Our instrument builders fit sputter ion pumps and bake them out on site.
They need one ion pump power supply that also feeds and switches the pump's bake-out heaters.

1. We need 300 a year, at a middle price.
2. The maker is a small sheet-metal and electronics shop. There is no money for moulds, and wiring is done by hand.
3. Mains is 100 to 240 V, 50/60 Hz, through an IEC 60320 C14 inlet at the rear.
4. Output is +5 kV at no load and never above 7 kV. It must give at least 15 mA into a pump that is nearly a short circuit, for as long as that lasts, and at least 25 W as the pressure falls.
5. On the front: an IEC 60320 sheet F outlet for the heaters, 1 A, with its own hand switch; a light for "high voltage on"; and a 5 x 20 mm mains fuse, changed without opening the case.
6. On the rear: a 10 kV push-pull coaxial pump socket (M18 thread), an M5 earth point, a DE-9 plug, two 1 mm plastic fibres 10.16 mm apart, and two 4 mm sockets 19 mm apart for reading the pump current.
7. It is held from below by four M4 screws, 80 x 250 mm apart, which reach 5 mm into the case at most.
8. Size is at most 185 mm wide, 130 mm high and 340 mm deep over everything except plugs. Mass is at most 3.5 kg.
9. Mains plugs are pushed in with up to 60 N.
10. It works in room air at 10 to 40 °C, with dust and no cooling air supplied. It is wiped dry. Protection is IP20.
11. There must be no high voltage with the case open or the host's interlock open. The output falls below 60 V within 10 s of switch-off. Exposed metal is within 0.1 ohm of mains earth.
12. A failed assembly is exchanged with hand tools, and what stays in the case stays earthed.

The designer's answer:

**A shorted pump, a warm box and a hand on a plug**

The pump sets two electrical cases: a near short circuit at the start, and full power later. I aim for 20 mA and 30 W, which leaves room over the 15 mA and 25 W asked. The unit itself draws 55 W at most, so no more than 25 W stays inside at full output. Without the floor, the case has about 0.14 m² of wall. At 8 W/m²K that gives 25 / (0.14 x 8) = 22 K of mean rise. With a shorted pump almost all the power drawn stays inside. How much that is has still to be worked out; at the full 55 W the rise would be 49 K. Vents or a fan would lower it, but they would let dust in beside a 5 kV circuit. I keep the case closed and accept warm walls.

**Where 5 kV may exist**

A bought open-frame converter makes 24 V at up to 60 W from any mains, which takes the mains isolation off my hands. A flyback stage lifts 24 V to 5 kV on an ETD 39 ferrite core with 10 primary turns and a total gap of 0.5 mm. The inductance is about 31 µH. At 6.7 A peak and 60 kHz it handles ½ x 31 µH x 6.7² x 60 kHz = 42 W, with the core at about 0.17 T.

One 600-turn secondary on a standard bobbin would be the simple choice. With about 150 turns to a layer, the ends of neighbouring layers would stand 2.5 kV apart on enamel alone. I split it into four sections of 150 turns in grooves 3 mm wide. A layer is then about 18 turns, and neighbouring layers differ by up to 300 V. Each section makes 1,250 V and has its own diode and capacitor, and the four stand in series. Seen from the primary this is 1,250 / 15 + 24 = 107 V, so a 200 V MOSFET has room for the spike.

The top section lies 2.3 mm from the core's outer legs. In air that would be 2.2 kV/mm, too near breakdown. So transformer and multiplier board sit in a bought ABS box, 62 x 112 x 52 mm, filled under vacuum with polyurethane. The resin stands 4.4 mm over the core and 6 mm below the rim. The one high-voltage joint outside it is at the pump socket. There the PTFE tail gives 25 mm of creepage, and a silicone boot covers the solder cup. The multiplier board carries two dividers: one regulates, the other trips the supply at 6.1 kV.

**Three assemblies in 185 mm**

Side by side, the block over its lugs (84), the converter (51) and a 60 mm control board need 195 mm, which is too wide. I put converter and block in line on the left and run the control board down the right, with an ear across the rear. D-sub, fibre ports and 4 mm sockets are soldered to the board's rear edge and look out through the wall, which saves hand wiring.

That ear lies under the pump socket, so the board can't be lifted straight out. A deep tray with a flat lid would trap it. Instead the chassis is a floor and rear wall with side flanges only 15 mm high, and the cover is a U that takes both sides away. With the front panel off, the board goes 7 mm forward, 5 mm up and out to the right. The block, the pump socket and the inlet stay.

**Sheet for a 60 N push**

Both sheets are 1.2 mm DC01 steel, laser cut, folded and powder coated: no tooling, and steel takes pressed-in nuts and weld studs. Together they weigh about 1.6 kg. In 2 mm they would add 1.1 kg and take the unit to about 3.8 kg, over the limit. At the inlet, 60 N shared by its two screws bends the rear wall between floor and cover. If only the left half of the wall works, the stress beside the pump socket is 84 MPa, against at least 140 MPa yield. The chassis is 0.7 mm narrower than the inside of the cover, for powder and bend scatter.

The front panel is 2 mm 5052 aluminium, because the snap-in outlet wants 2 mm and the panel is also the heat sink. The MOSFET lies on a folded aluminium bracket against the panel's back. I allow it 5 W. Along the foot that costs about 1.7 K/W. If the bracket touches only near its upper screws, it is about 7 K/W, or 35 K. With 55 W staying inside, that makes 40 + 49 + 35 = 124 °C under the MOSFET, which is rated to 175 °C.

**Earth, interlock and plugs that can't be swapped**

The inlet's earth has its own screw in the rear wall. Panel, cover, outlet and converter each have their own lead and their own stud in the floor, since one nut over two lugs would free both. The cover's lead has 220 mm of loop, so the cover lifts off still earthed. A roller microswitch on the rear wall is held closed by the cover. It is in series with the host's interlock, and either one stops the high voltage. The five plugs on the control board differ in pitch or number of ways. Wires are tied to anchors on six 50 mm pillars, and four of these also clamp the block.

Slid to the rear or tipped up at the front, the cover would keep the roller down while the case stood open. Four welded pins leave it only the way up. Two hang 8 mm from its top, in front of the rear wall's flange. Two in its sides stand low behind the wall and stop the front after about 7 mm, where its lip still laps the panel by 5 mm. Lifting lets the roller up fully within 4.3 mm. With the cord in, a tab at the cover's rear meets the plug after 5.5 mm, before the pins come free. The front panel's lower edge is held by two studs with nuts inside, reached from the side with the cover off. Screws there would let the panel come off without moving the roller.

The fuse is 5 A time-lag, ahead of everything. The rocker switches only the heaters.

**Order of work**

1. Press nuts, studs and standoffs into the bare sheets, weld on the switch studs and the cover's pins, then powder coat.
2. Wind, bond, solder and pot the block.
3. Fit the rear earth screw, insulating sheet, converter, block and pillars.
4. Fit earth stud, pump socket, inlet and cover switch.
5. Clamp the MOSFET to its bracket before soldering it, so that its legs are not strained. Bring the control board in from the right.
6. Fit floor earths, front panel and wiring, then the cover, then the fuse.

**Against the brief**

1. Volume: met; every process suits 300 a year. Price: not costed; parts and hours must be added up before release.
2. No moulds: met. Wiring is 13 harnesses and single leads, all by hand.
3. Mains range and inlet: met by the converter and a C14 inlet.
4. 5 kV, 7 kV ceiling, 15 mA, 25 W: to be tested. The aims are 5 kV, a trip at 6.1 kV, 20 mA and 30 W.
5. Outlet, switch, light and front fuse: met. The 5 A fuse protects the wiring, not a 1 A heater.
6. Rear connections: met, but the fibre window has no room for latched plugs. The buyer must say whether the host's have a latch; if so, the window must grow.
7. Mounting: met, M4 nuts at 80 x 250, with free space above a 5 mm reach.
8. Size: met, 164 x 114 x 304 mm over screw heads, fuse cap and earth stud, against 185 x 130 x 340 mm. Mass: about 2.7 kg, estimated; to be weighed.
9. 60 N: met by calculation, 84 MPa in the rear wall. In the front panel it is 75 MPa if only the metal beside the outlet works, against at least 130 MPa yield.
10. IP20: met; the widest gap round the rear connectors is a 3.25 mm slot under the board at the D-sub, and the probe is 12.5 mm. Temperature at 40 °C: to be tested, the converter first. The air round it is hotter than the walls, which reach 62 °C at full output and at most 89 °C with a shorted pump, and open-frame converters commonly lose power above 50 °C. Its derating must be worked out for both pump cases; if it falls short, it takes a stronger converter or a larger case.
11. Interlock: met in layout, to be tested on each unit. The cover can only be lifted, which lets the roller up, and the front panel can't come off before the cover. Discharge: about 2.5 s estimated, to be tested. Earth: the cover's 260 mm of 0.75 mm² wire is about 6 milliohm, so the joints decide; to be tested on each unit.
12. Service: missed for the block, whose high-voltage and earth leads need a soldering iron, and for the pump socket, to which the first is soldered. Both leads must end in connections that hand tools can undo, and a high-voltage one that fits has still to be found. The model has neither yet, and both must be there before it is released. Otherwise met, if leads are taken off at the part. An earth lead undone at its floor stud frees no other.

I accept some other costs. A fault in the potted block scraps the whole block. The supply has no mains switch, and the cover switch leaves mains inside, so the cord must be pulled before the cover comes off. The tab under the plug sees to that. The converter's pin order has to be checked against the unit bought.

design.py (build123d, millimetres) builds the pieces and their assembly, and ends with product, the parts list, where each made piece names the folder of its shop programs. Part 1 of 2:

FILE: design.py
"""Ion pump supply: 100-240 V in, +5 kV out, with a fused and switched heater outlet."""
import math
from build123d import *

# Case. y = 0 is the back of the front panel; places on panel and rear wall are (x, z).
WIDTH, HEIGHT, DEPTH = 156, 110, 280
SHEET, BEND_R = 1.2, 1
PANEL_W, PANEL_H, PANEL_T, PANEL_R = 161, 112, 2, 1.5
WALL_Y, WALL_W, WALL_H = 273, 151.5, HEIGHT - SHEET
CHASSIS_W = WIDTH - 2 * SHEET - 0.7  # leaves room for four coats of powder and the scatter of the bends
FLANGE, SIDE_FLANGE_Y = 15, (18, 255)
LIP_W, LIP_H = 144, 11  # the cover's front flange
RELIEF_W, RELIEF_L = 2.5, 4.5
SCREW_X, UPPER_Z, LOWER_Z, TOP_SCREW_Y = 58, 104.5, 8, 266
SIDE_SCREW_Y, SIDE_SCREW_Z = (45, 227), 8
COVER_STUD_AT = (7, 27)  # flush earth stud in the top
PLUG_TAB_X, PLUG_TAB_Z, PLUG_TAB_H = -44, 54, 12  # the cover's tab, which a fitted mains plug traps
STOP_L, TOP_STOP_Y, SIDE_STOP_AT = 8, 255, (275.5, 15)  # weld pins that let the cover go only upward
FLOOR_STUDS, FLOOR_LUGS = [(2, 26), (-2, 80), (7, 16), (7, 81)], (90, -90, -170, 110)  # earth studs, and the way that the lug on each points
MOUNTS = [(x, y) for x in (-40, 40) for y in (10, 260)]  # M4 for the host's screws, which reach 5 into the case at most
CLEAR = {3: 3.4, 5: 5.5}
COVER_HOLE = 4  # wide for M3, to take up the scatter of the bends
CLINCH = {3: (4.2, 6.3, 1.5), 4: (5.4, 7.9, 2)}  # clinch nuts: hole, body, height
STANDOFF_D, STUD_HOLE = 5.4, 3

# Fasteners by thread
PAN_HEAD = {3: (5.6, 2.4)}  # ISO 7045
WASHER = {3: (3.2, 7, 0.5), 5: (5.3, 10, 1)}  # ISO 7089
SPRING = {3: (3.1, 5.6, 1), 5: (5.1, 8.8, 1.6)}  # DIN 7980
HEX = {3: (5.5, 2.4), 5: (8, 4.7), 10: (13, 3), 12.5: (15, 3), 18: (22, 3)}  # nuts: across flats, height
TAG = {5: (5.3, 8.5, 6, 9, 4), 18: (18.2, 24, 14, 9, 4)}  # solder tags: hole, ring, to the bend, tail, width
TAG_T, TAG_ANGLE, TAG_EYE, TOOTHED_T = 0.3, 45, 2.2, 0.8
RING_D, RING_T, RING_NECK, RING_L, RING_SLEEVE = 5.7, 0.75, 5, 15, 4.3  # M3 crimp ring terminals

# Front panel parts
OUTLET_AT, OUTLET_RIM, OUTLET_CUT, OUTLET_DEEP = (-51, 60), (35.5, 27.5, 3), (32.5, 25), 22  # IEC 60320 sheet F
FUSE_AT, FUSE_THREAD, FUSE_DEEP = (OUTLET_AT[0], 88.5), 12.5, 24  # for a 5 x 20 cartridge, IEC 60127
FUSE_COLLAR, FUSE_CAP, FUSE_CAP_THREAD, FUSE_D, FUSE_L = (12.8, 4.5), (9.7, 5.5), 8, 5.2, 20
ROCKER_AT, ROCKER_RIM, ROCKER_CUT, ROCKER_DEEP, ROCKER_TILT = (-12.7, OUTLET_AT[1]), (15, 21, 2), (13, 19.4), 12.5, 10
LAMP_AT, LAMP_THREAD, LAMP_DEEP, LENS_D, LENS_H = (ROCKER_AT[0], FUSE_AT[1]), 10, 22, 12.7, 7
BRACKET_X, BRACKET_PITCH, BRACKET_Z = 32, 16.5, 75.5
BRACKET_HOLE = 4.5  # wide for M3, so that the bracket keeps the board's height
PANEL_STUD_AT = (7, 87)  # flush earth stud
BUSH_PLAY, BUSH_FLAT = 0.4, 0.6  # holes for threaded bushes, and their flat against turning
MAINS_PINS, TAB_T, TAB_W, TAB_L = ((-7, -2), (7, -2), (0, 2)), 0.8, 4.8, 8  # IEC 60320 poles and earth
TAB_PITCH = 7  # room for two sleeved receptacles

# Rear wall parts
INLET_AT, INLET_CUT, INLET_PITCH, INLET_T, INLET_DEEP = (-50, 77.5), (20, 27.5), 40, 2, 14  # IEC 60320 C14
HV_AT, HV_FLANGE, HV_BORE, HV_THREAD, HV_DEEP, HV_TAIL = (-20, 78), (21.5, 2), 15, 18, 22, 21  # 10 kV push-pull coaxial, 25 of creepage at its tail
HV_CUP, BOOT_BORE, BOOT_D, BOOT_GRIP, BOOT_L = 5, 11.6, 15, 12, 30  # solder cup, and the boot stretched over it
INLET_PIN_L = 12, 12, 15  # earth makes first
STUD_AT, EARTH_AT = (HV_AT[0], 53.5), (-63, 37)
DSUB_X, DSUB_WINDOW, DSUB_WINDOW_Z, DSUB_POSTS = 13.7, (36, 17.5), 23.5, 25  # DE-9 plug, IEC 60807-3
FIBRE_X, FIBRE_WINDOW, FIBRE_WINDOW_Z, FIBRE_PITCH = 55, (22.5, 10), 21.5, 10.16  # duplex 1 mm plastic fibre, for plugs without a latch
MONITOR_X, MONITOR_D, MONITOR_HOLE = (-13.7, -32.7), 10, 10.8  # 4 mm sockets, 19 apart
PORT_H = 6.3  # axis of D-sub and sockets over the board

# V3 interlock switch on two weld studs in the rear wall; the cover holds its roller down
SWITCH_AT, SWITCH_BODY, SWITCH_HOLES, SWITCH_HOLE = (20, 94.5), (27.8, 15.9, 10.3), ((-11.1, 5.15), (11.1, -5.15)), 3.1
LEVER_AT, LEVER_L, LEVER_W, ROLLER_D, ROLLER_RISE = (-11.5, 8.2), 25, 4.4, 4.8, 3.6
LEVER_TILT = math.degrees(math.asin((WALL_H - SWITCH_AT[1] - LEVER_AT[1] - ROLLER_RISE - ROLLER_D / 2) / LEVER_L))
NOTCH_X, NOTCH = SWITCH_AT[0] + LEVER_AT[0] + LEVER_L, (8, 10.4)  # for the roller, in the top flange
WELD_FLANGE, WELD_STUD_L = (4.5, 1), 16  # ISO 13918 PT

# Control board
BOARD_T, BOARD_Z = 1.6, 18
BOARD_TOP = BOARD_Z + BOARD_T
BOARD_LEFT, BOARD_RIGHT, BOARD_EAR_X, BOARD_FRONT, BOARD_EAR_Y, BOARD_REAR = 12, 72, -47, 5, 244, 271.3
BOARD_OUTLINE = [(BOARD_LEFT, BOARD_FRONT), (BOARD_RIGHT, BOARD_FRONT), (BOARD_RIGHT, BOARD_REAR),
                 (BOARD_EAR_X, BOARD_REAR), (BOARD_EAR_X, BOARD_EAR_Y), (BOARD_LEFT, BOARD_EAR_Y)]
BOARD_R, BOARD_HOLE = 2, 3.5
BOARD_SCREWS = [(x, y) for x in (17, 67) for y in (37, 140)] + [(x, 252) for x in (-42, -5, 34, 67)]
PLUGS = {"supply": (19, 112, 3.96, 2), "primary": (19, 58, 3.96, 3), "sense": (19, 178, 3.96, 4),
         "lamp": (19, 152, 2.5, 2), "cover": (19, 125, 2.5, 3)}  # pin 1, the pitch along y, and the ways: no two are alike
DSUB_PINS = [((2 - i) * 2.77, -10.54) for i in range(5)] + [((1.5 - i) * 2.77, -7.7) for i in range(4)]
DSUB_LOCKS = [(side * DSUB_POSTS / 2, -9.12) for side in (-1, 1)]
FIBRE_PINS = [((i - 1.5) * 2.54, -12.7) for i in range(4)] + [(3.81, -5), (-3.81, -5)]
MONITOR_PINS = [(0, -14), (0, -6)]
FIBRE_XS = FIBRE_X + FIBRE_PITCH / 2, FIBRE_X - FIBRE_PITCH / 2  # sender, receiver

# Heat bracket, screwed to the control board, and the TO-247 MOSFET on its foot
BRACKET_W, BRACKET_T, BRACKET_R, BRACKET_TOP, BRACKET_FOOT, FOOT_PITCH = 40, 2, 2, 83, 31, 30
FET_AT, FET_BODY, FET_HOLE, FET_PAD, FET_NUT_HOLE = (BRACKET_X, 15), (15.9, 20.8, 5), 3.6, (21, 26, 0.3), 7.5
FET_OFFSET, FET_PINS = 4.2, [(i * 5.45, 20) for i in (1, 0, -1)]  # from its hole to its middle, and to its pins
FET_Z = BOARD_TOP + BRACKET_T + FET_PAD[2]

# Open-frame 2 x 4 inch converter and the insulating sheet under it
PSU_AT, PSU_SIZE, PSU_PITCH, PSU_Z, PSU_PLUG_Y = (-38, 68.5), (50.8, 101.6), (44.5, 95.3), 10, 47
PSU_SCREWS = [(PSU_AT[0] + i * PSU_PITCH[0] / 2, PSU_AT[1] + j * PSU_PITCH[1] / 2) for i in (-1, 1) for j in (-1, 1)]
PSU_HEADERS = {"mains": (-PSU_PLUG_Y, 5, 3), "output": (PSU_PLUG_Y, 6, 6)}  # place, ways, posts
VH_PITCH, VH_WAFER, VH_POST, VH_LOCK, VH_H = 3.96, (8.5, 3.2), 1.14, (1, 8.5), 10.2  # JST VH
FILM_SIZE, FILM_T, FILM_HOLE = (60, 108), 0.5, 6

# Potted block, in the coordinates of its stock box
BOX_AT, BOX_W, BOX_L, BOX_H, BOX_WALL, BOX_R, POT_LEVEL = (-31, 179), 62, 112, 52, 2, 3, 46
LUG_X, LUG_Y, LUG_W, LUG_T, LUG_HOLE = 37, 35, 12, 3, 3.8
BOX_STUDS = [(BOX_AT[0] + i * LUG_X, BOX_AT[1] + j * LUG_Y) for i in (-1, 1) for j in (-1, 1)]
SPACERS, SPACER = [(23, -9), (-16, -9), (-22, 47), (23, 47)], (3.2, 6, 5)
STACK_W, STACK_L, STACK_Y, STACK_Z, LEAD_STUB = 55, 73, 16, BOX_WALL + SPACER[2], 1.3  # multiplier board
SECTIONS, STAGE_PITCH, TAP_Y, TAP_OFFSET = 4, 13, -18, 3  # each section of the secondary has a diode and a capacitor
STAGE_X = [((SECTIONS - 1) / 2 - n) * STAGE_PITCH for n in range(SECTIONS)]
TAPS = [(x + side * TAP_OFFSET, TAP_Y) for x in STAGE_X for side in (1, -1)]  # start and finish of each section
STACK_PADS = {"return": (19, 6), "feedback": (24.5, 19), "trip": (24.5, 11), "second return": (24.5, 6), "earth": (22, 38), "out": (-11.5, 10.5)}
TAP_D, LEAD_D, HV_LEAD_D, LEAD_ROOM = 0.7, 1.7, 3.2, 0.3
LEAD_BEND = 2.6  # radius of a cast-in lead's middle line, in diameters
STACK_BODIES = {"disc": (10, 13.2, 5, 14.3), "diode": (10.16, 11.1, 3, 3.4), "surge": (25.4, 26.4, 9.3, 9.8),
                "glaze": (20.32, 21.2, 6.2, 6.7), "film": (7.62, 8.5, 2.8, 3.2), "bead": (5, 5.8, 2.8, 7)}  # lead pitch, length, width, height
STACK_PARTS = {"R1": ("surge", -22, 10, 90), "C5": ("disc", 14, 49, 270), "R5": ("surge", -11.5, 41.5, 270),
               "R2": ("glaze", -1.5, 50.5, 270), "R3": ("glaze", -1.5, 26.5, 270), "R4": ("film", 12, 19, 0), "C6": ("bead", 12, 23, 0),
               "R6": ("glaze", 6, 50.5, 270), "R7": ("glaze", 6, 26.5, 270), "R8": ("film", 12, 11, 0), "C7": ("bead", 12, 15, 0),
               "D5": ("diode", 12, 28, 0), "D6": ("diode", 22, 33, 180)}  # first lead, and the way to the second
for n, x in enumerate(STAGE_X, 1):
    STACK_PARTS |= {f"C{n}": ("disc", x + 5, 0.5, 180), f"D{n}": ("diode", x - TAP_OFFSET, -4, 270)}

# Transformer on an ETD 39 core, IEC 63093-6
CORE_Y, CORE_W, CORE_T, CORE_H, CORE_SLOT, CORE_WINDOW, CORE_GAP = -38, 39.1, 12.5, 19.8, 14.6, 30.1, 0.5
FORMER_L, CHEEK, LEAD_SLOT = 27.5, 1.5, 2.5
INNER_BORE, INNER_D, PRIMARY_D, INNER_CHEEK_D = 13, 16, 18, 18.3
OUTER_BORE, OUTER_D, SECONDARY_D, OUTER_CHEEK_D = 18.5, 22, 25.5, 29
SECTION_W, SECTION_PITCH = 3, 6.5  # narrow and deep, for little capacitance
PRIMARY_TURNS, SECTION_TURNS = 10, 150
PRIMARY_EXIT, PRIMARY_RISER, PRIMARY_DIP = (0, -INNER_D / 2), (12, -12.5), 3.5  # the lower lead runs out under the coil and rises beside it
SECTION_Z = [(FORMER_L - SECTION_W) / 2 + (n - (SECTIONS - 1) / 2) * SECTION_PITCH for n in range(SECTIONS)]
FORMER_Z = BOX_WALL + CORE_H - CORE_SLOT

# Pillars with tie anchors hold the harnesses clear of block, converter and cover. Four are also the block's nuts
PILLAR_L, PILLAR_THREAD, PILLAR_STUDS = 50, 8, [(x, 103) for x in (-69, -2)]
ANCHOR_W, ANCHOR_H, ANCHOR_T, ANCHOR_REACH, ANCHOR_SLOT = 8, 7, 1.5, 9, (4, 2)
FILM_NOTCH, FILM_NOTCH_Y = (3, 10), PILLAR_STUDS[0][1] - PSU_AT[1]  # round the left pillar, at the converter's 24 V end

UP = (Align.CENTER, Align.CENTER, Align.MIN)
DOWN = (Align.CENTER, Align.CENTER, Align.MAX)
CUT = Mode.SUBTRACT


def front(x, z):
    return Location((x, -PANEL_T, z), (90, 0, 0))


def rear(x, z):
    return Location((x, WALL_Y, z), (-90, 0, 180))


def behind(seat, thickness):
    """The far face of the sheet under a seat, looking the other way."""
    return seat * Location((0, 0, -thickness), (180, 0, 0))


def folded(points, t=SHEET, r=BEND_R):
    """Section of bent sheet along the corners of its middle line."""
    with BuildSketch() as section:
        with BuildLine():
            FilletPolyline(*points, radius=r + t / 2)
        trace(line_width=t)
    return section.sketch


def flatted(d):
    """A round bush or hole with a flat on top."""
    with BuildSketch() as shape:
        Circle(d / 2)
        with Locations((0, d - BUSH_FLAT)):
            Rectangle(d, d, mode=CUT)
    return shape.sketch


def coupler(w, h, corner, r):
    """Outline of an IEC 60320 coupler, bevelled on its earth side."""
    with BuildSketch() as shape:
        Rectangle(w, h)
        chamfer(shape.vertices().group_by(Axis.Y)[-1], corner)
        fillet(shape.vertices(), r)
    return shape.sketch


def openings(holes, windows=(), bushes=()):
    """Round holes, windows and flatted holes, each by its place and size."""
    with BuildSketch() as cut:
        for at, d in holes:
            with Locations(at):
                Circle(d / 2)
        for at, size in windows:
            with Locations(at):
                Rectangle(*size)
        for at, d in bushes:
            with Locations(at):
                add(flatted(d + BUSH_PLAY))
    return cut.sketch


def wall_openings():
    holes = [((x, BOARD_TOP + PORT_H), MONITOR_HOLE) for x in MONITOR_X] + [(at, CLINCH[3][0]) for at in INLET_SCREWS]
    windows = [(INLET_AT, INLET_CUT), ((DSUB_X, DSUB_WINDOW_Z), DSUB_WINDOW), ((FIBRE_X, FIBRE_WINDOW_Z), FIBRE_WINDOW)]
    return openings(holes + [(STUD_AT, CLEAR[5]), (EARTH_AT, CLEAR[3])], windows, [(HV_AT, HV_THREAD)])


# ---- Made pieces ----

def make_chassis():
    mid = SHEET / 2
    with BuildPart() as chassis:
        with BuildSketch(Plane.YZ):
            add(folded([(mid, FLANGE), (mid, mid), (WALL_Y - mid, mid), (WALL_Y - mid, WALL_H - mid), (WALL_Y - FLANGE, WALL_H - mid)]))
        extrude(amount=WALL_W / 2, both=True)
        with BuildSketch():  # room for the side bends, with a relief at each end
            with Locations(*[(side * WALL_W / 2, sum(SIDE_FLANGE_Y) / 2) for side in (-1, 1)]):
                Rectangle(2 * RELIEF_W, SIDE_FLANGE_Y[1] - SIDE_FLANGE_Y[0])
            with Locations(*FLOOR_RELIEFS):
                SlotOverall(2 * RELIEF_L, RELIEF_W)
        extrude(amount=SHEET, mode=CUT)
        with BuildSketch(Plane.XZ.offset(-SIDE_FLANGE_Y[1])):
            half = CHASSIS_W / 2 - mid
            add(folded([(-half, FLANGE), (-half, mid), (half, mid), (half, FLANGE)]))
        extrude(amount=SIDE_FLANGE_Y[1] - SIDE_FLANGE_Y[0])
        with BuildSketch(Plane.XZ.offset(-WALL_Y)):
            add(wall_openings())
        extrude(amount=SHEET, mode=CUT)
        with BuildSketch():
            add(openings(FLOOR_HOLES))
        extrude(amount=SHEET, mode=CUT)
        with Locations((NOTCH_X, WALL_Y - FLANGE, WALL_H)):
            Box(NOTCH[0], 2 * NOTCH[1], SHEET, align=DOWN, mode=CUT)
        with Locations(*SEATS["top"], *SEATS["left"], *SEATS["right"]):
            Hole(CLINCH[3][0] / 2, 3 * SHEET)
        with Locations(*LOWER_SEATS):
            Hole(COVER_HOLE / 2, PANEL_T + SHEET)
    return chassis.part


def make_cover():
    side, top = (WIDTH - SHEET) / 2, HEIGHT - SHEET / 2
    with BuildPart() as cover:
        with BuildSketch(Plane.XZ):
            add(folded([(-side, 0), (-side, top), (side, top), (side, 0)]))
        extrude(amount=-DEPTH)
        with BuildSketch(Plane.XY.offset(HEIGHT)):  # room for the lip between two reliefs
            Rectangle(LIP_W, 2 * RELIEF_L)
            with GridLocations(LIP_W + RELIEF_W, 0, 2, 1):
                SlotOverall(2 * RELIEF_L, RELIEF_W, rotation=90)
        extrude(amount=-SHEET, mode=CUT)
        with BuildSketch(Plane.YZ):
            add(folded([(SHEET / 2, HEIGHT - LIP_H), (SHEET / 2, top), (RELIEF_L, top)]))
        extrude(amount=LIP_W / 2, both=True)
        tab_y = DEPTH + BEND_R + SHEET / 2  # its bend starts at the side's rear edge
        with BuildSketch(Plane.XY.offset(PLUG_TAB_Z)):
            add(folded([(-side, DEPTH - RELIEF_L), (-side, tab_y), (PLUG_TAB_X, tab_y)]))
        extrude(amount=PLUG_TAB_H / 2, both=True)
        with Locations(*SEATS["top"], *SEATS["left"], *SEATS["right"]):
            Hole(COVER_HOLE / 2, SHEET)
        with Locations(*SEATS["upper"]):
            Hole(CLINCH[3][0] / 2, PANEL_T + SHEET)
        with Locations((*COVER_STUD_AT, HEIGHT)):
            Hole(STUD_HOLE / 2, SHEET)
    return cover.part


def make_front_panel():
    holes = [((side * SCREW_X, z), d) for side in SIDES for z, d in ((UPPER_Z, CLEAR[3]), (LOWER_Z, STUD_HOLE))]
    holes += [(at, BRACKET_HOLE) for at in BRACKET_SCREWS] + [(LAMP_AT, LAMP_THREAD + BUSH_PLAY), (PANEL_STUD_AT, STUD_HOLE)]
    with BuildPart() as panel:
        with BuildSketch():
            RectangleRounded(PANEL_W, PANEL_H, PANEL_R, align=(Align.CENTER, Align.MIN))
            add(openings(holes, [(OUTLET_AT, OUTLET_CUT), (ROCKER_AT, ROCKER_CUT)], [(FUSE_AT, FUSE_THREAD)]), mode=CUT)
        extrude(amount=PANEL_T)
    return panel.part


def make_heat_bracket():  # carries the MOSFET's heat into the panel
    mid = BRACKET_T / 2
    with BuildPart() as bracket:
        with BuildSketch(Plane.YZ):
            add(folded([(mid, BRACKET_TOP - BOARD_TOP), (mid, mid), (BRACKET_FOOT, mid)], BRACKET_T, BRACKET_R))
        extrude(amount=BRACKET_W / 2, both=True)
        with Locations(Plane.XZ * Pos(0, BRACKET_Z - BOARD_TOP)), GridLocations(BRACKET_PITCH, 0, 2, 1):
            Hole(CLINCH[3][0] / 2, BRACKET_T)
        with Locations((0, FET_AT[1], BRACKET_T)), GridLocations(FOOT_PITCH / 2, 0, 3, 1):
            Hole(CLINCH[3][0] / 2, BRACKET_T)
    return bracket.part


def make_insulating_sheet():
    with BuildPart() as film:
        with BuildSketch():
            RectangleRounded(*FILM_SIZE, BOARD_R)
            with GridLocations(*PSU_PITCH, 2, 2):
                Circle(FILM_HOLE / 2, mode=CUT)
            with Locations((-FILM_SIZE[0] / 2, FILM_NOTCH_Y)):
                RectangleRounded(2 * FILM_NOTCH[0], FILM_NOTCH[1], BOARD_R, mode=CUT)
        extrude(amount=FILM_T)
    return film.part


def make_control_board():
    leads = [((DSUB_X, BOARD_REAR), DSUB_PINS, 1), ((DSUB_X, BOARD_REAR), DSUB_LOCKS, 3.2), (FET_AT, FET_PINS, 1.5), (FET_AT, [(0, 0)], FET_NUT_HOLE)]
    leads += [((x, BOARD_REAR), FIBRE_PINS, 1.2) for x in FIBRE_XS] + [((x, BOARD_REAR), MONITOR_PINS, 1.5) for x in MONITOR_X]
    with BuildPart() as board:
        with BuildSketch() as outline:
            Polygon(*BOARD_OUTLINE, align=None)
            fillet(outline.vertices(), BOARD_R)
            with Locations(*BOARD_SCREWS, *FOOT_SCREWS):
                Circle(BOARD_HOLE / 2, mode=CUT)
            for at, pins, d in leads:
                with Locations(at), Locations(*pins):
                    Circle(d / 2, mode=CUT)
        extrude(amount=BOARD_T)
    return board.part


def make_multiplier_board():
    with BuildPart() as board:
        with BuildSketch():
            with Locations((0, STACK_Y)):
                RectangleRounded(STACK_W, STACK_L, BOARD_R)
        extrude(amount=BOARD_T)
    return board.part


def spool(bore, d, cheek_d, grooves, groove_w):
    with BuildPart() as former:
        with BuildSketch(Plane.XZ):
            with Locations((bore / 2, 0)):
                Rectangle((cheek_d - bore) / 2, FORMER_L, align=Align.MIN)
            with Locations(*[(d / 2, z) for z in grooves]):
                Rectangle(cheek_d, groove_w, align=Align.MIN, mode=CUT)
        revolve(axis=Axis.Z)
    return former.part


def make_primary_former():
    with BuildPart() as former:
        add(spool(INNER_BORE, INNER_D, INNER_CHEEK_D, [CHEEK], FORMER_L - 2 * CHEEK))
        with BuildSketch(Plane.XZ):  # a notch through each end lets a sleeved lead out inside the secondary
            with Locations((0, 0), (0, FORMER_L)):
                SlotCenterToCenter(2 * CHEEK, LEAD_SLOT, rotation=90)
        extrude(amount=-INNER_CHEEK_D, mode=CUT)
    return former.part


def make_secondary_former():
    with BuildPart() as former:
        add(spool(OUTER_BORE, OUTER_D, OUTER_CHEEK_D, SECTION_Z, SECTION_W))
        with Locations((0, OUTER_D / 2, 0)):  # each section's start comes up in this slot
            Box(LEAD_SLOT, OUTER_CHEEK_D, FORMER_L, align=(Align.CENTER, Align.MIN, Align.MIN), mode=CUT)
    return former.part


def make_ring(bore, d, length):
    with BuildPart() as ring:
        Cylinder(d / 2, length, align=UP)
        Hole(bore / 2)
    return ring.part


def make_primary_winding():
    return make_ring(INNER_D, PRIMARY_D, FORMER_L - 2 * CHEEK)


def make_secondary_section():
    return make_ring(OUTER_D, SECONDARY_D, SECTION_W)


def box_room(level):
    """The inside of the potting box, from its floor to a level."""
    with BuildPart() as room:
        with BuildSketch(Plane.XY.offset(BOX_WALL)):
            RectangleRounded(BOX_W - 2 * BOX_WALL, BOX_L - 2 * BOX_WALL, BOX_R - BOX_WALL)
        extrude(amount=level - BOX_WALL)
    return room.part


def tap_leads():
    """For each end of a section: its place on the winding, the knee above its pad, and the pad."""
    for i, at in enumerate(TAPS):
        z = FORMER_Z + SECTION_Z[i // 2] + 2 * SECTION_W / 3
        knee, axis = Vector(*at, z), Vector(0, CORE_Y, z)
        yield axis + (knee - axis).normalized() * SECONDARY_D / 2, knee, Vector(*at, STACK_Z + BOARD_T)


def primary_leads():
    """The corners of the upper and the lower lead, from the winding to the top of the resin."""
    top = POT_LEVEL - FORMER_Z
    upper = [(*PRIMARY_EXIT, FORMER_L - CHEEK), (*PRIMARY_EXIT, top)]
    lower = [(*PRIMARY_EXIT, CHEEK), (*PRIMARY_EXIT, -PRIMARY_DIP), (*PRIMARY_RISER, -PRIMARY_DIP), (*PRIMARY_RISER, top)]
    return [[Vector(0, CORE_Y, FORMER_Z) + corner for corner in lead] for lead in (upper, lower)]


def stack_lead(name):
    """From a pad of the multiplier board to the top of the resin."""
    return [Vector(*STACK_PADS[name], z) for z in (STACK_Z + BOARD_T, POT_LEVEL)]


def lead_room(corners, d):
    way = (corners[1] - corners[0]).normalized()
    start = corners[0] - way * LEAD_ROOM
    with BuildPart() as room:
        with BuildLine():
            if len(corners) > 2:
                FilletPolyline(start, *corners[1:], radius=LEAD_BEND * d)
            else:
                Line(start, corners[1])
        with BuildSketch(Plane(start, z_dir=way)):
            Circle((d + LEAD_ROOM) / 2)
        sweep()
    return room.part


def make_potting():
    # The resin also fills the rooms left here round leads and small parts and inside the coil
    with BuildPart() as resin:
        add(box_room(POT_LEVEL))
        with Locations((0, 0, BOX_WALL)), Locations(*SPACERS):
            Cylinder(SPACER[1] / 2, SPACER[2], align=UP, mode=CUT)
        with Locations((0, 0, STACK_Z)):
            add(make_multiplier_board(), mode=CUT)
        with Locations(*CORE_PLACES):
            add(make_core_half(), mode=CUT)
        with Locations((0, CORE_Y, FORMER_Z)):
            add(make_secondary_former(), mode=CUT)
            Cylinder(OUTER_BORE / 2, FORMER_L, align=UP, mode=CUT)
            with Locations(*[(0, 0, z) for z in SECTION_Z]):
                add(make_secondary_section(), mode=CUT)
        for kind, x, y, angle in STACK_PARTS.values():  # the board's parts
            pitch, length, width, height = STACK_BODIES[kind]
            with Locations(Location((x, y, STACK_Z - LEAD_STUB), angle) * Pos(pitch / 2)):
                Box(length, width, LEAD_STUB + BOARD_T + height, align=UP, mode=CUT)
        add([lead_room(stack_lead(name), HV_LEAD_D if name == "out" else LEAD_D) for name in STACK_PADS], mode=CUT)
        add([lead_room(lead, LEAD_D) for lead in primary_leads()], mode=CUT)
        add([lead_room(lead, TAP_D) for lead in tap_leads()], mode=CUT)
    return resin.part


# ---- Bought pieces ----

def make_potting_box():  # without its draft
    with BuildPart() as box:
        with BuildSketch():
            RectangleRounded(BOX_W, BOX_L, BOX_R)
        extrude(amount=BOX_H)
        with BuildSketch():
            with GridLocations(0, 2 * LUG_Y, 1, 2):
                SlotCenterToCenter(2 * LUG_X - 2, LUG_W)
            with GridLocations(2 * LUG_X, 2 * LUG_Y, 2, 2):
                Circle(LUG_HOLE / 2, mode=CUT)
        extrude(amount=LUG_T)
        add(box_room(BOX_H), mode=CUT)
    return box.part


def make_core_half():
    with BuildPart() as core:
        Box(CORE_W, CORE_T, CORE_H, align=UP)
        with Locations((0, 0, CORE_H - CORE_SLOT)):
            Cylinder(CORE_WINDOW / 2, CORE_SLOT, align=UP, mode=CUT)
            Cylinder(CORE_T / 2, CORE_SLOT - CORE_GAP / 2, align=UP)
    return core.part


def make_pan_screw(d, length):
    across, high = PAN_HEAD[d]
    with BuildPart() as screw:
        Cylinder(across / 2, high, align=UP)
        fillet(screw.edges().sort_by(Axis.Z)[-1], high / 2)
        Cylinder(d / 2, length, align=DOWN)
        chamfer(screw.edges().sort_by(Axis.Z)[0], 0.12 * d)
        with BuildSketch(Plane.XZ):  # cross recess
            Polygon((-d / 2, high), (-d / 6, high / 3), (d / 6, high / 3), (d / 2, high), align=None)
        wing = extrude(amount=d / 9, both=True, mode=CUT)
        add(wing, rotation=(0, 0, 90), mode=CUT)
    return screw.part


def make_spring_washer(d):
    bore, across, t = SPRING[d]
    with BuildPart() as washer:
        add(make_ring(bore, across, t))
        with Locations(Location((across / 2, 0, t / 2), (30, 0, 0))):
            Box(across / 2, 0.2, 4 * t, mode=CUT)
    return washer.part


def hexagon(flats, high):
    with BuildPart() as head:
        with BuildSketch():
            RegularPolygon(flats / 2, 6, major_radius=False)
        extrude(amount=high)
        with BuildPart(mode=Mode.INTERSECT) as turned:
            Cylinder(0.58 * flats, high, align=UP)
            chamfer(turned.edges().filter_by(GeomType.CIRCLE), high / 8)
    return head.part


def make_nut(d):
    with BuildPart() as nut:
        add(hexagon(*HEX[d]))
        Hole(d / 2)
    return nut.part


def make_pillar():
    with BuildPart() as pillar:
        with BuildSketch():
            RegularPolygon(HEX[3][0] / 2, 6, major_radius=False, rotation=30)
        extrude(amount=PILLAR_L)
        with Locations((0, 0, 0), (0, 0, PILLAR_L - PILLAR_THREAD)):
            Cylinder(1.5, PILLAR_THREAD, align=UP, mode=CUT)
    return pillar.part


def make_tie_anchor():  # the wires lie along y on its bridge
    with BuildPart() as anchor:
        with BuildSketch():
            Circle(ANCHOR_W / 2)
            Rectangle(ANCHOR_W, ANCHOR_REACH, align=(Align.CENTER, Align.MAX))
            Circle(CLEAR[3] / 2, mode=CUT)
        extrude(amount=ANCHOR_T)
        with Locations((0, -ANCHOR_REACH)):
            Box(ANCHOR_W, ANCHOR_W, ANCHOR_H, align=UP)
        fillet(anchor.edges().group_by(Axis.Z)[-1], 1)
        with Locations((0, -ANCHOR_REACH, ANCHOR_H - ANCHOR_T)):
            Box(ANCHOR_W, *ANCHOR_SLOT, align=DOWN, mode=CUT)
    return anchor.part


def make_earth_stud():
    with BuildPart() as bolt:
        add(hexagon(HEX[5][0], 3.5))
        Cylinder(2.5, 22, align=DOWN)
        chamfer(bolt.edges().sort_by(Axis.Z)[0], 0.6)
    return bolt.part


def make_clinch_nut(d):
    shank, body, high = CLINCH[d]
    with BuildPart() as nut:
        Cylinder(body / 2, high, align=UP)
        Cylinder(shank / 2, 0.9, align=DOWN)
        Hole(d / 2)
    return nut.part


def make_clinch_stud():  # without the head that sinks flush into the sheet
    with BuildPart() as stud:
        Cylinder(STUD_HOLE / 2, 10, align=UP)
        chamfer(stud.edges().sort_by(Axis.Z)[-1], 0.35)
    return stud.part


def make_weld_stud(length):
    with BuildPart() as stud:
        Cylinder(WELD_FLANGE[0] / 2, WELD_FLANGE[1], align=UP)
        Cylinder(1.5, length, align=UP)
        chamfer(stud.edges().sort_by(Axis.Z)[-1], 0.3)
    return stud.part


def make_solder_tag(d):
    hole, ring, bend, tail, wide = TAG[d]
    with BuildPart() as tag:
        with BuildSketch(Plane.XZ):
            add(folded([(0, TAG_T / 2), (bend, TAG_T / 2), Vector(bend, TAG_T / 2) + Vector(tail, 0).rotate(Axis.Z, TAG_ANGLE)], TAG_T, TAG_T))
        extrude(amount=wide / 2, both=True)
        Cylinder(ring / 2, TAG_T, align=UP)
        Hole(hole / 2, 2 * TAG_T)
        with Locations(Location((bend, 0, 0), (0, -TAG_ANGLE, 0)) * Pos(tail - TAG_EYE)):
            Hole(TAG_EYE / 2, 2 * TAG_T)
    return tag.part


def make_toothed_washer():  # for the high-voltage socket; its teeth drawn flat
    hole, ring = TAG[HV_THREAD][:2]
    with BuildPart() as washer:
        add(make_ring(hole, ring, TOOTHED_T))
        with PolarLocations(hole / 2, 12):
            Box(3, 2, TOOTHED_T, align=UP, mode=CUT)
    return washer.part


def make_ring_terminal():  # the wire leaves along +x
    with BuildPart() as terminal:
        with BuildSketch():
            Circle(RING_D / 2)
            Rectangle(RING_NECK + 1, RING_D / 2, align=(Align.MIN, Align.CENTER))
            Circle(WASHER[3][0] / 2, mode=CUT)
        extrude(amount=RING_T)
        with Locations(Location((RING_L, 0, RING_SLEEVE / 2), (0, 90, 0))):
            Cylinder(RING_SLEEVE / 2, RING_L - RING_NECK, align=DOWN)
            Hole(1.3, RING_NECK)
    return terminal.part


def snap_wedges(cut):
    """Section of the two wedges that spring out behind the panel."""
    with BuildSketch() as wedges:
        end = cut / 2 - 0.2
        Polygon((end, -PANEL_T + 0.2), (end + 0.8, -PANEL_T - 0.7), (end, -8), align=None)
        mirror(about=Plane.YZ)
    return wedges.sketch


def make_heater_outlet():
    with BuildPart() as outlet:
        Box(*OUTLET_RIM, align=UP)
        chamfer(outlet.edges().group_by(Axis.Z)[-1], 0.4)
        Box(OUTLET_CUT[0] - 0.3, OUTLET_CUT[1] - 0.3, OUTLET_DEEP, align=DOWN)
        with BuildSketch(Plane.XZ):
            add(snap_wedges(OUTLET_CUT[0]))
        extrude(amount=4, both=True)
        with BuildSketch(Plane.XY.offset(OUTLET_RIM[2])):  # moat for the plug's shroud, and three slots
            add(coupler(30.5, 22.3, 6, 3))
            add(coupler(23.5, 15.6, 4.5, 2), mode=CUT)
            with Locations(*MAINS_PINS):
                Rectangle(2.5, 4.8)
        extrude(amount=-18, mode=CUT)
        with Locations((0, 0, -OUTLET_DEEP)), Locations(*MAINS_PINS):
            Box(TAB_T, TAB_W, TAB_L, align=DOWN)
    return outlet.part


def make_mains_inlet():  # earth side toward +y
    with BuildPart() as inlet:
        with BuildSketch():
            Rectangle(30, 22)
            with GridLocations(INLET_PITCH, 0, 2, 1):
                Circle(4.8)
            make_hull()
            RectangleRounded(31, 23, 0.5)  # square shoulders
            with GridLocations(INLET_PITCH, 0, 2, 1):
                Circle(CLEAR[3] / 2, mode=CUT)
        extrude(amount=INLET_T)
        with BuildSketch():
            RectangleRounded(29.5, 22, 3)
        extrude(amount=5)
        Box(INLET_CUT[1] - 0.4, INLET_CUT[0] - 0.4, INLET_DEEP, align=DOWN)
        with BuildSketch(Plane.XY.offset(5)):
            add(coupler(24.6, 16.6, 4.5, 1))
        extrude(amount=-17, mode=CUT)
        with Locations((0, 0, -INLET_DEEP)), Locations(*MAINS_PINS):
            Box(TAB_T, TAB_W, TAB_L, align=DOWN)
        for at, length in zip(MAINS_PINS, INLET_PIN_L):
            with Locations((*at, -12)):
                Box(2, 4, length, align=UP)
            chamfer(inlet.edges(Select.LAST).group_by(Axis.Z)[-1], 0.7)
    return inlet.part


def make_rocker_housing():
    with BuildPart() as housing:
        Box(*ROCKER_RIM, align=UP)
        fillet(housing.edges().filter_by(Axis.Z), 1)
        chamfer(housing.edges().group_by(Axis.Z)[-1], 0.4)
        Box(ROCKER_CUT[0] - 0.3, ROCKER_CUT[1] - 0.3, ROCKER_DEEP, align=DOWN)
        with BuildSketch(Plane.YZ):
            add(snap_wedges(ROCKER_CUT[1]))
        extrude(amount=3, both=True)
        with Locations((0, 0, ROCKER_RIM[2])):
            Box(10.8, 16.4, 6.5, align=DOWN, mode=CUT)
        with Locations((0, 0, ROCKER_RIM[2] / 2)):
            Cylinder(0.65, 12.2, rotation=(0, 90, 0), mode=CUT)
        with Locations((0, 0, -ROCKER_DEEP), (0, -TAB_PITCH, -ROCKER_DEEP)):
            Box(TAB_W, TAB_T, TAB_L, align=DOWN)
    return housing.part


def make_rocker():  # about its pivot
    with BuildPart() as rocker:
        with BuildSketch(Plane.YZ):
            Circle(8)
            with Locations((0, -2)):
                Rectangle(16, 8, align=(Align.CENTER, Align.MIN), mode=Mode.INTERSECT)
            with Locations((0, 32)):  # the hollow for the finger
                Circle(30, mode=CUT)
        extrude(amount=5.2, both=True)
        Cylinder(0.6, 12.1, rotation=(0, 90, 0))
    return rocker.part


def make_fuse_holder():
    with BuildPart() as holder:
        Cylinder(7.3, 2, align=UP)
        Cylinder(FUSE_COLLAR[0] / 2, FUSE_COLLAR[1], align=UP)
        fillet(holder.edges().sort_by(Axis.Z)[-1], 0.6)
        with BuildSketch():
            add(flatted(FUSE_THREAD))
        extrude(amount=-10)
        Cylinder(4.8, FUSE_DEEP, align=DOWN)
        with Locations((0, 0, FUSE_COLLAR[1])):
            CounterBoreHole(FUSE_D / 2 + 0.1, FUSE_CAP_THREAD / 2, 8, FUSE_L + 2)
        with Locations((0, 0, -FUSE_DEEP)), GridLocations(0, TAB_PITCH, 1, 2):
            Box(TAB_W, TAB_T, TAB_L, align=DOWN)
    return holder.part


def make_fuse_cap():  # its shoulder on z = 0
    with BuildPart() as cap:
        Cylinder(FUSE_CAP[0] / 2, FUSE_CAP[1], align=UP)
        fillet(cap.edges().sort_by(Axis.Z)[-1], 0.5)
        with Locations((0, 0, FUSE_CAP[1])):
            Box(1.3, FUSE_CAP[0], 1.5, align=DOWN, mode=CUT)
        Cylinder(FUSE_CAP_THREAD / 2, 7, align=DOWN)
        with Locations((0, 0, -2)):  # the clip that grips the fuse
            Cylinder(FUSE_D / 2, 5, align=DOWN, mode=CUT)
    return cap.part


def make_fuse():
    with BuildPart() as fuse:
        Cylinder(2.4, FUSE_L, align=DOWN)
        with Locations((0, 0, 0), (0, 0, 5 - FUSE_L)):
            Cylinder(FUSE_D / 2, 5, align=DOWN)
    return fuse.part


def make_lamp():
    with BuildPart() as lamp:
        Cylinder(6.7, 1.5, align=UP)
        Cylinder(LENS_D / 2, LENS_H, align=UP)
        fillet(lamp.edges().sort_by(Axis.Z)[-1], 0.5)
        with BuildSketch(Plane.XY.offset(LENS_H)):  # rings of the lens
            for r in (4.4, 3.3, 2.2, 1.1):
                Circle(r)
                Circle(r - 0.4, mode=CUT)
        extrude(amount=-0.2, mode=CUT)
        Cylinder(LAMP_THREAD / 2, LAMP_DEEP, align=DOWN)
        with Locations((0, 0, -LAMP_DEEP)), GridLocations(TAB_PITCH, 0, 2, 1):
            Box(TAB_T, TAB_W, TAB_L, align=DOWN)
    return lamp.part


def make_hv_socket():
    with BuildPart() as shell:
        Cylinder(HV_FLANGE[0] / 2, HV_FLANGE[1], align=UP)
        chamfer(shell.edges().sort_by(Axis.Z)[-1], 0.6)
        with BuildSketch():
            add(flatted(HV_THREAD))
        extrude(amount=-HV_DEEP)
        with Locations((0, 0, HV_FLANGE[1])):
            CounterBoreHole(6, HV_BORE / 2, 18)
        with Locations((0, 0, -5)):  # groove for the plug's latches
            Cylinder(HV_BORE / 2 + 0.4, 2, mode=CUT)
    return shell.part


def make_hv_insulator():
    with BuildPart() as insulator:
        with Locations((0, 0, HV_FLANGE[1] - 18)):
            Cylinder(6, HV_DEEP + HV_TAIL + HV_FLANGE[1] - 18, align=DOWN)
            Cylinder(3.2, 18, align=UP)
        Hole(1.6)
    return insulator.part


def make_hv_contact():  # deep in the insulator
    with BuildPart() as contact:
        with Locations((0, 0, -HV_DEEP - HV_TAIL - HV_CUP)):
            Cylinder(1.6, HV_CUP + HV_TAIL + 8, align=UP)
            Hole(0.8, HV_CUP - 1)
        with Locations((0, 0, 8 - HV_DEEP)):
            Hole(1, 7)
    return contact.part


def make_hv_boot():  # grips the insulator's tail and the lead; z = 0 on the insulator's end
    with BuildPart() as boot:
        with BuildSketch(Plane.XZ):
            lead, tip = HV_LEAD_D / 2, BOOT_GRIP - BOOT_L
            Polygon((BOOT_BORE / 2, BOOT_GRIP), (BOOT_BORE / 2, 0), (lead, 0), (lead, tip), (2 * lead, tip), (BOOT_D / 2, -HV_CUP), (BOOT_D / 2, BOOT_GRIP), align=None)
        revolve(axis=Axis.Z)
    return boot.part


def make_cover_switch():  # lies on its side, the lever toward +y
    length, high, thick = SWITCH_BODY
    with BuildPart() as body:
        Box(*SWITCH_BODY, align=UP)
        fillet(body.edges().filter_by(Axis.Z), 1)
        with Locations(*SWITCH_HOLES):
            Hole(SWITCH_HOLE / 2)
        with Locations((0, 0, thick / 2)):
            with Locations(LEVER_AT):  # ears for the lever's pin
                Box(3, 2, thick)
                Box(4, 2, LEVER_W + 0.4, mode=CUT)
                Cylinder(0.8, thick - 2, mode=CUT)
            with Locations((6.3, high / 2)):  # plunger
                Cylinder(1.5, 1.4, rotation=(90, 0, 0))
            with Locations((-9, -(high + TAB_L) / 2)):  # common
                Box(0.5, TAB_L, TAB_W)
            with Locations(*[((length + TAB_L) / 2, y) for y in (4.5, -1.5)]):  # normally closed, normally open
                Box(TAB_L, 0.5, TAB_W)
    return body.part


def make_cover_switch_lever():  # about its pin
    with BuildPart() as lever:
        Cylinder(0.7, SWITCH_BODY[2] - 2.2)
        with Locations((LEVER_L / 2, 0.65)):
            Box(LEVER_L, 0.5, LEVER_W)
        with Locations((LEVER_L, 0.4)):
            Box(3, ROLLER_RISE, LEVER_W, align=(Align.CENTER, Align.MIN, Align.CENTER))
        with Locations((LEVER_L, ROLLER_RISE)):
            Cylinder(ROLLER_D / 2, 3.2)
    return lever.part


def d_shape(w, h):
    with BuildSketch() as shape:
        Trapezoid(w, h, 80, rotation=180)
        fillet(shape.vertices(), 2.3)
    return shape.sketch


# Connectors on the board stand on z = 0 at its rear edge, y = 0, and face +y.
PORT = Plane.XZ * Pos(0, PORT_H)


def make_dsub_shell():
    with BuildPart() as shell:
        with BuildSketch(PORT):
            RectangleRounded(30.8, 12.5, 1)
        extrude(amount=-0.5)
        with BuildSketch(PORT):
            add(d_shape(18.6, 9.2))
            with GridLocations(DSUB_POSTS, 0, 2, 1):
                RegularPolygon(2.4, 6, major_radius=False)
        extrude(amount=-6.2)
        with BuildSketch(PORT):
            add(d_shape(17.7, 8.4))
            with GridLocations(DSUB_POSTS, 0, 2, 1):
                Circle(1.4)  # 4-40 UNC
        extrude(amount=-6.2, mode=CUT)
        with Locations((0, 3.5, PORT_H + 4.6)), GridLocations(4, 0, 3, 1):  # earthing dimples
            Cone(0.3, 0.8, 0.2, align=DOWN, mode=CUT)
    return shell.part


def make_dsub_body():
    with BuildPart() as body:
        Box(30.8, 12.3, 12.5, align=(Align.CENTER, Align.MAX, Align.MIN))
        with Locations(*DSUB_PINS):
            Cylinder(0.35, 3.2, align=DOWN)
        with Locations(*DSUB_LOCKS):
            Cylinder(1.5, 3.2, align=DOWN)
    return body.part

def make_dsub_pin():
    with BuildPart() as pin:
        Cylinder(0.5, 5.3, align=UP)
        fillet(pin.edges().sort_by(Axis.Z)[-1], 0.4)
    return pin.part


def make_fibre_port():
    with BuildPart() as port:
        with BuildSketch():
            with Locations((0, -8.5)):
                Rectangle(FIBRE_PITCH - 0.1, 13)
            Polygon((3.6, -2), (4.8, -2), (3.3, 2), (2.3, 2), align=None)  # latch arms
            mirror(about=Plane.YZ)
        extrude(amount=6.2)
        with Locations(Location((0, -2, 3.4), (-90, 0, 0))):
            Hole(2, 7)
        with Locations(*FIBRE_PINS):
            Cylinder(0.4, 3.2, align=DOWN)
    return port.part


def make_monitor_socket():
    with BuildPart() as socket:
        Box(MONITOR_D + 1, 16, 2 * PORT_H, align=(Align.CENTER, Align.MAX, Align.MIN))
        with Locations(Location((0, 3, PORT_H), (-90, 0, 0))):
            Cylinder(MONITOR_D / 2, 3, align=DOWN)
            CounterBoreHole(3, 4, 3.5, 18)
        with Locations((0, 1.5, PORT_H)):  # slit in the collar
            Box(1, 3, PORT_H, align=DOWN, mode=CUT)
        with Locations(*MONITOR_PINS):
            Cylinder(0.6, 3.2, align=DOWN)
    return socket.part


def make_mosfet():  # its screw hole on the axis
    with BuildPart() as fet:
        with Locations((0, FET_OFFSET)):
            Box(*FET_BODY, align=UP)
        Hole(FET_HOLE / 2)
        for x, y in FET_PINS:
            with BuildSketch(Plane.YZ.offset(x)):
                add(folded([(14, 2.6), (y, 2.6), (y, BOARD_Z - LEAD_STUB - FET_Z)], 0.6, 0.8))
            extrude(amount=0.6, both=True)
    return fet.part


def make_thermal_pad():
    with BuildPart() as pad:
        with Locations((0, FET_OFFSET)):
            Box(*FET_PAD, align=UP)
        Hole(FET_HOLE / 2)
    return pad.part


def make_converter_board():
    with BuildPart() as board:
        Box(*PSU_SIZE, BOARD_T, align=UP)
        with GridLocations(*PSU_PITCH, 2, 2):
            Hole(CLEAR[3] / 2)
    return board.part


def make_converter_parts():  # mains end toward -y; its large parts only
    with BuildPart() as parts:
        with Locations((0, 10)):
            Box(30, 20, 22, align=UP)  # transformer
            Box(16, 28, 26, align=UP)
        with Locations((-11, -28)):
            Box(15, 12, 18, align=UP)  # filter choke
        with Locations((10, -18)):
            Cylinder(9, 25, align=UP)  # reservoir
        with Locations((-8, 33), (8, 33)):
            Cylinder(5, 18, align=UP)  # output capacitors
        for y, ways, posts in PSU_HEADERS.values():  # JST B3P5-VH and B6P-VH
            span = (ways - 1) * VH_PITCH
            with Locations((0, y)):
                Box(span + VH_PITCH, *VH_WAFER, align=UP)
                with GridLocations(span / (posts - 1), 0, posts, 1):
                    Box(VH_POST, VH_POST, VH_H, align=UP)
                with Locations((0, (VH_WAFER[0] + VH_LOCK[0]) / 2)):
                    Box(span, *VH_LOCK, align=UP)
    return parts.part


# ---- Openings in the sheets, and the seats of the screws ----

SIDES = (-1, 1)
BRACKET_SCREWS = [(BRACKET_X + side * BRACKET_PITCH / 2, BRACKET_Z) for side in SIDES]
FOOT_SCREWS = [(BRACKET_X + side * FOOT_PITCH / 2, FET_AT[1]) for side in SIDES]
INLET_SCREWS = [(INLET_AT[0], INLET_AT[1] + side * INLET_PITCH / 2) for side in SIDES]
FLOOR_RELIEFS = [(side * WALL_W / 2, y) for side in SIDES for y in (SIDE_FLANGE_Y[0] - RELIEF_W / 2, SIDE_FLANGE_Y[1] + RELIEF_W / 2)]
FLOOR_HOLES = [(at, STANDOFF_D) for at in BOARD_SCREWS + PSU_SCREWS] + [(at, STUD_HOLE) for at in BOX_STUDS + FLOOR_STUDS + PILLAR_STUDS]
FLOOR_HOLES += [(at, CLINCH[4][0]) for at in MOUNTS]
PILLAR_SEATS = [Pos(*at, SHEET + LUG_T) for at in BOX_STUDS] + [Pos(*at, SHEET) for at in PILLAR_STUDS]
SEATS = {  # M3 x 8 on a spring washer and a plain washer
    "top": [Pos(side * SCREW_X, TOP_SCREW_Y, HEIGHT) for side in SIDES],
    "left": [Location((-WIDTH / 2, y, SIDE_SCREW_Z), (0, -90, 0)) for y in SIDE_SCREW_Y],
    "right": [Location((WIDTH / 2, y, SIDE_SCREW_Z), (0, 90, 0)) for y in SIDE_SCREW_Y],
    "upper": [front(side * SCREW_X, UPPER_Z) for side in SIDES],
    "bracket": [front(*at) for at in BRACKET_SCREWS],
    "foot": [behind(Pos(*at, BOARD_Z), 0) for at in FOOT_SCREWS],
    "inlet": [rear(*at) * Pos(0, 0, INLET_T) for at in INLET_SCREWS],
    "earth": [rear(*EARTH_AT)],
    "board": [Pos(*at, BOARD_TOP) for at in BOARD_SCREWS],
    "converter": [Pos(*at, PSU_Z + BOARD_T) for at in PSU_SCREWS],
    "anchor": [seat * Pos(0, 0, WASHER[3][2] + SPRING[3][2] + PILLAR_L + ANCHOR_T) for seat in PILLAR_SEATS]}
LOWER_SEATS = [front(side * SCREW_X, LOWER_Z) for side in SIDES]
CORE_PLACES = [Pos(0, CORE_Y, BOX_WALL), Location((0, CORE_Y, BOX_WALL + 2 * CORE_H), (180, 0, 0))]

if __name__ == "__main__":
    def lift(z):
        return Pos(0, 0, z)

    block = Pos(*BOX_AT, SHEET)
    coil = block * Pos(0, CORE_Y, FORMER_Z)
    dsub = Pos(DSUB_X, BOARD_REAR, BOARD_TOP)
    fibres, monitors = ([Pos(x, BOARD_REAR, BOARD_TOP) for x in xs] for xs in (FIBRE_XS, MONITOR_X))
    sleeve_at = Location((0, -0.5, PORT_H), (90, 0, 0))
    pivot = front(*ROCKER_AT) * lift(ROCKER_RIM[2] / 2)
    fuse_cap = front(*FUSE_AT) * lift(FUSE_COLLAR[1])
    inlet = rear(*INLET_AT) * Rot(0, 0, -90)
    stud_inside, hv_inside, switch_inside, earth_inside = (behind(rear(*at), SHEET) * Rot(0, 0, turn) for at, turn in (
        (STUD_AT, 180), (HV_AT, 180), (SWITCH_AT, 180), (EARTH_AT, -90)))
    hv_tag, hv_tail = hv_inside * lift(TOOTHED_T), rear(*HV_AT) * lift(-HV_DEEP - HV_TAIL)
    switch = switch_inside * lift(WELD_FLANGE[1])
    lever = switch * Location((*LEVER_AT, SWITCH_BODY[2] / 2), LEVER_TILT)
    panel_stud, cover_stud = behind(front(*PANEL_STUD_AT), 0) * Rot(0, 0, 90), behind(Pos(*COVER_STUD_AT, HEIGHT), 0) * Rot(0, 0, -90)
    rings = [earth_inside, panel_stud * lift(PANEL_T), cover_stud * lift(SHEET)]
    rings += [Location((*at, SHEET), turn) for at, turn in zip(FLOOR_STUDS, FLOOR_LUGS)]
    earth_seats = [seat * lift(RING_T) for seat in rings]
    stops = [behind(Pos(side * SCREW_X, TOP_STOP_Y, HEIGHT), SHEET) for side in SIDES]
    stops += [behind(Location((side * WIDTH / 2, *SIDE_STOP_AT), (0, side * 90, 0)), SHEET) for side in SIDES]
    fet_seat = Pos(*FET_AT, FET_Z + FET_BODY[2])
    screw_seats = [seat for group in SEATS.values() for seat in group]
    nut_seats = [switch * Pos(*at, SWITCH_BODY[2]) for at in SWITCH_HOLES]
    panel_seats = [behind(seat, PANEL_T + SHEET) for seat in LOWER_SEATS]
    washer_seats = screw_seats + [fet_seat] + PILLAR_SEATS + nut_seats + panel_seats
    stack = {d: lift(WASHER[d][2] + SPRING[d][2]) for d in SPRING}
    stud_step = WASHER[5][2] + HEX[5][1]
    grips = {"top": 2 * SHEET, "left": (WIDTH - CHASSIS_W) / 2 + SHEET, "right": (WIDTH - CHASSIS_W) / 2 + SHEET,
             "inlet": INLET_T + SHEET, "upper": PANEL_T + SHEET, "bracket": PANEL_T + BRACKET_T, "foot": BOARD_T + BRACKET_T}
    clinched = [behind(seat, grip) for group, grip in grips.items() for seat in SEATS[group]] + [behind(Pos(*FET_AT, BOARD_TOP), 0)]

    screw, washer, spring, nut, clinch = make_pan_screw(3, 8), make_ring(*WASHER[3]), make_spring_washer(3), make_nut(3), make_clinch_nut(3)
    core, section, pin, port = make_core_half(), make_secondary_section(), make_dsub_pin(), make_fibre_port()
    socket, sleeve, pillar, anchor = make_monitor_socket(), make_ring(4, 6, 14.5), make_pillar(), make_tie_anchor()

    assembly = Compound(children=[
        Location() * make_chassis(),  # Chassis-1
        Location() * make_cover(),  # Cover-1
        Rot(90, 0, 0) * make_front_panel(),  # Front panel-1
        Pos(BRACKET_X, 0, BOARD_TOP) * make_heat_bracket(),  # Heat bracket-1
        Pos(*PSU_AT, SHEET) * make_insulating_sheet(),  # Insulating sheet-1
        lift(BOARD_Z) * make_control_board(),  # Control board-1
        block * make_potting_box(),  # Potting box-1
        *[block * Pos(*at, BOX_WALL) * make_ring(*SPACER) for at in SPACERS],  # Spacer
        block * lift(STACK_Z) * make_multiplier_board(),  # Multiplier board-1
        block * make_potting(),  # Potting-1
        coil * Rot(0, 0, 180) * make_primary_former(),  # Primary former-1
        coil * lift(CHEEK) * make_primary_winding(),  # Primary winding-1
        coil * make_secondary_former(),  # Secondary former-1
        *[coil * lift(z) * section for z in SECTION_Z],  # Secondary section
        *[block * place * core for place in CORE_PLACES],  # Core half
        Pos(*PSU_AT, PSU_Z) * make_converter_board(),  # Converter-1
        Pos(*PSU_AT, PSU_Z + BOARD_T) * make_converter_parts(),  # Converter parts-1
        Pos(*FET_AT, FET_Z) * make_mosfet(),  # MOSFET-1
        Pos(*FET_AT, FET_Z - FET_PAD[2]) * make_thermal_pad(),  # Thermal pad-1
        front(*OUTLET_AT) * make_heater_outlet(),  # Heater outlet-1
        front(*ROCKER_AT) * make_rocker_housing(),  # Switch housing-1
        pivot * Rot(-ROCKER_TILT, 0, 0) * make_rocker(),  # Switch rocker-1
        front(*FUSE_AT) * make_fuse_holder(),  # Fuse holder-1
        fuse_cap * make_fuse_cap(),  # Fuse cap-1
        fuse_cap * lift(-2) * make_fuse(),  # Fuse-1
        behind(front(*FUSE_AT), PANEL_T) * make_nut(FUSE_THREAD),  # Fuse holder nut-1
        front(*LAMP_AT) * make_lamp(),  # Lamp-1
        behind(front(*LAMP_AT), PANEL_T) * make_nut(LAMP_THREAD),  # Lamp nut-1
        inlet * make_mains_inlet(),  # Mains inlet-1
        rear(*HV_AT) * make_hv_socket(),  # HV socket-1
        rear(*HV_AT) * make_hv_insulator(),  # HV insulator-1
        rear(*HV_AT) * make_hv_contact(),  # HV contact-1
        hv_inside * make_toothed_washer(),  # HV toothed washer-1
        hv_tag * make_solder_tag(HV_THREAD),  # HV screen tag-1
        hv_tag * lift(TAG_T) * make_nut(HV_THREAD),  # HV socket nut-1
        hv_tail * make_hv_boot(),  # HV boot-1
        *[switch_inside * Pos(*at) * make_weld_stud(WELD_STUD_L) for at in SWITCH_HOLES],  # Switch stud
        *[place * make_weld_stud(STOP_L) for place in stops],  # Cover stop
        switch * make_cover_switch(),  # Cover switch-1
        lever * make_cover_switch_lever(),  # Cover switch lever-1
        dsub * make_dsub_shell(),  # D-sub shell-1
        dsub * make_dsub_body(),  # D-sub body-1
        *[dsub * Location((x, 0, PORT_H + DSUB_LOCKS[0][1] - y), (-90, 0, 0)) * pin for x, y in DSUB_PINS],  # D-sub pin
        fibres[0] * port,  # Fibre sender-1
        fibres[1] * port,  # Fibre receiver-1
        monitors[0] * socket,  # Red socket-1
        monitors[0] * sleeve_at * sleeve,  # Red socket contact-1
        monitors[1] * socket,  # Black socket-1
        monitors[1] * sleeve_at * sleeve,  # Black socket contact-1
        stud_inside * make_solder_tag(5),  # Return tag-1
        stud_inside * lift(TAG_T) * make_spring_washer(5),  # Stud lock washer-1
        stud_inside * lift(TAG_T + SPRING[5][2]) * make_earth_stud(),  # Earth stud-1
        *[rear(*STUD_AT) * lift(z) * make_ring(*WASHER[5]) for z in (0, stud_step, stud_step + WASHER[5][2])],  # Stud washer
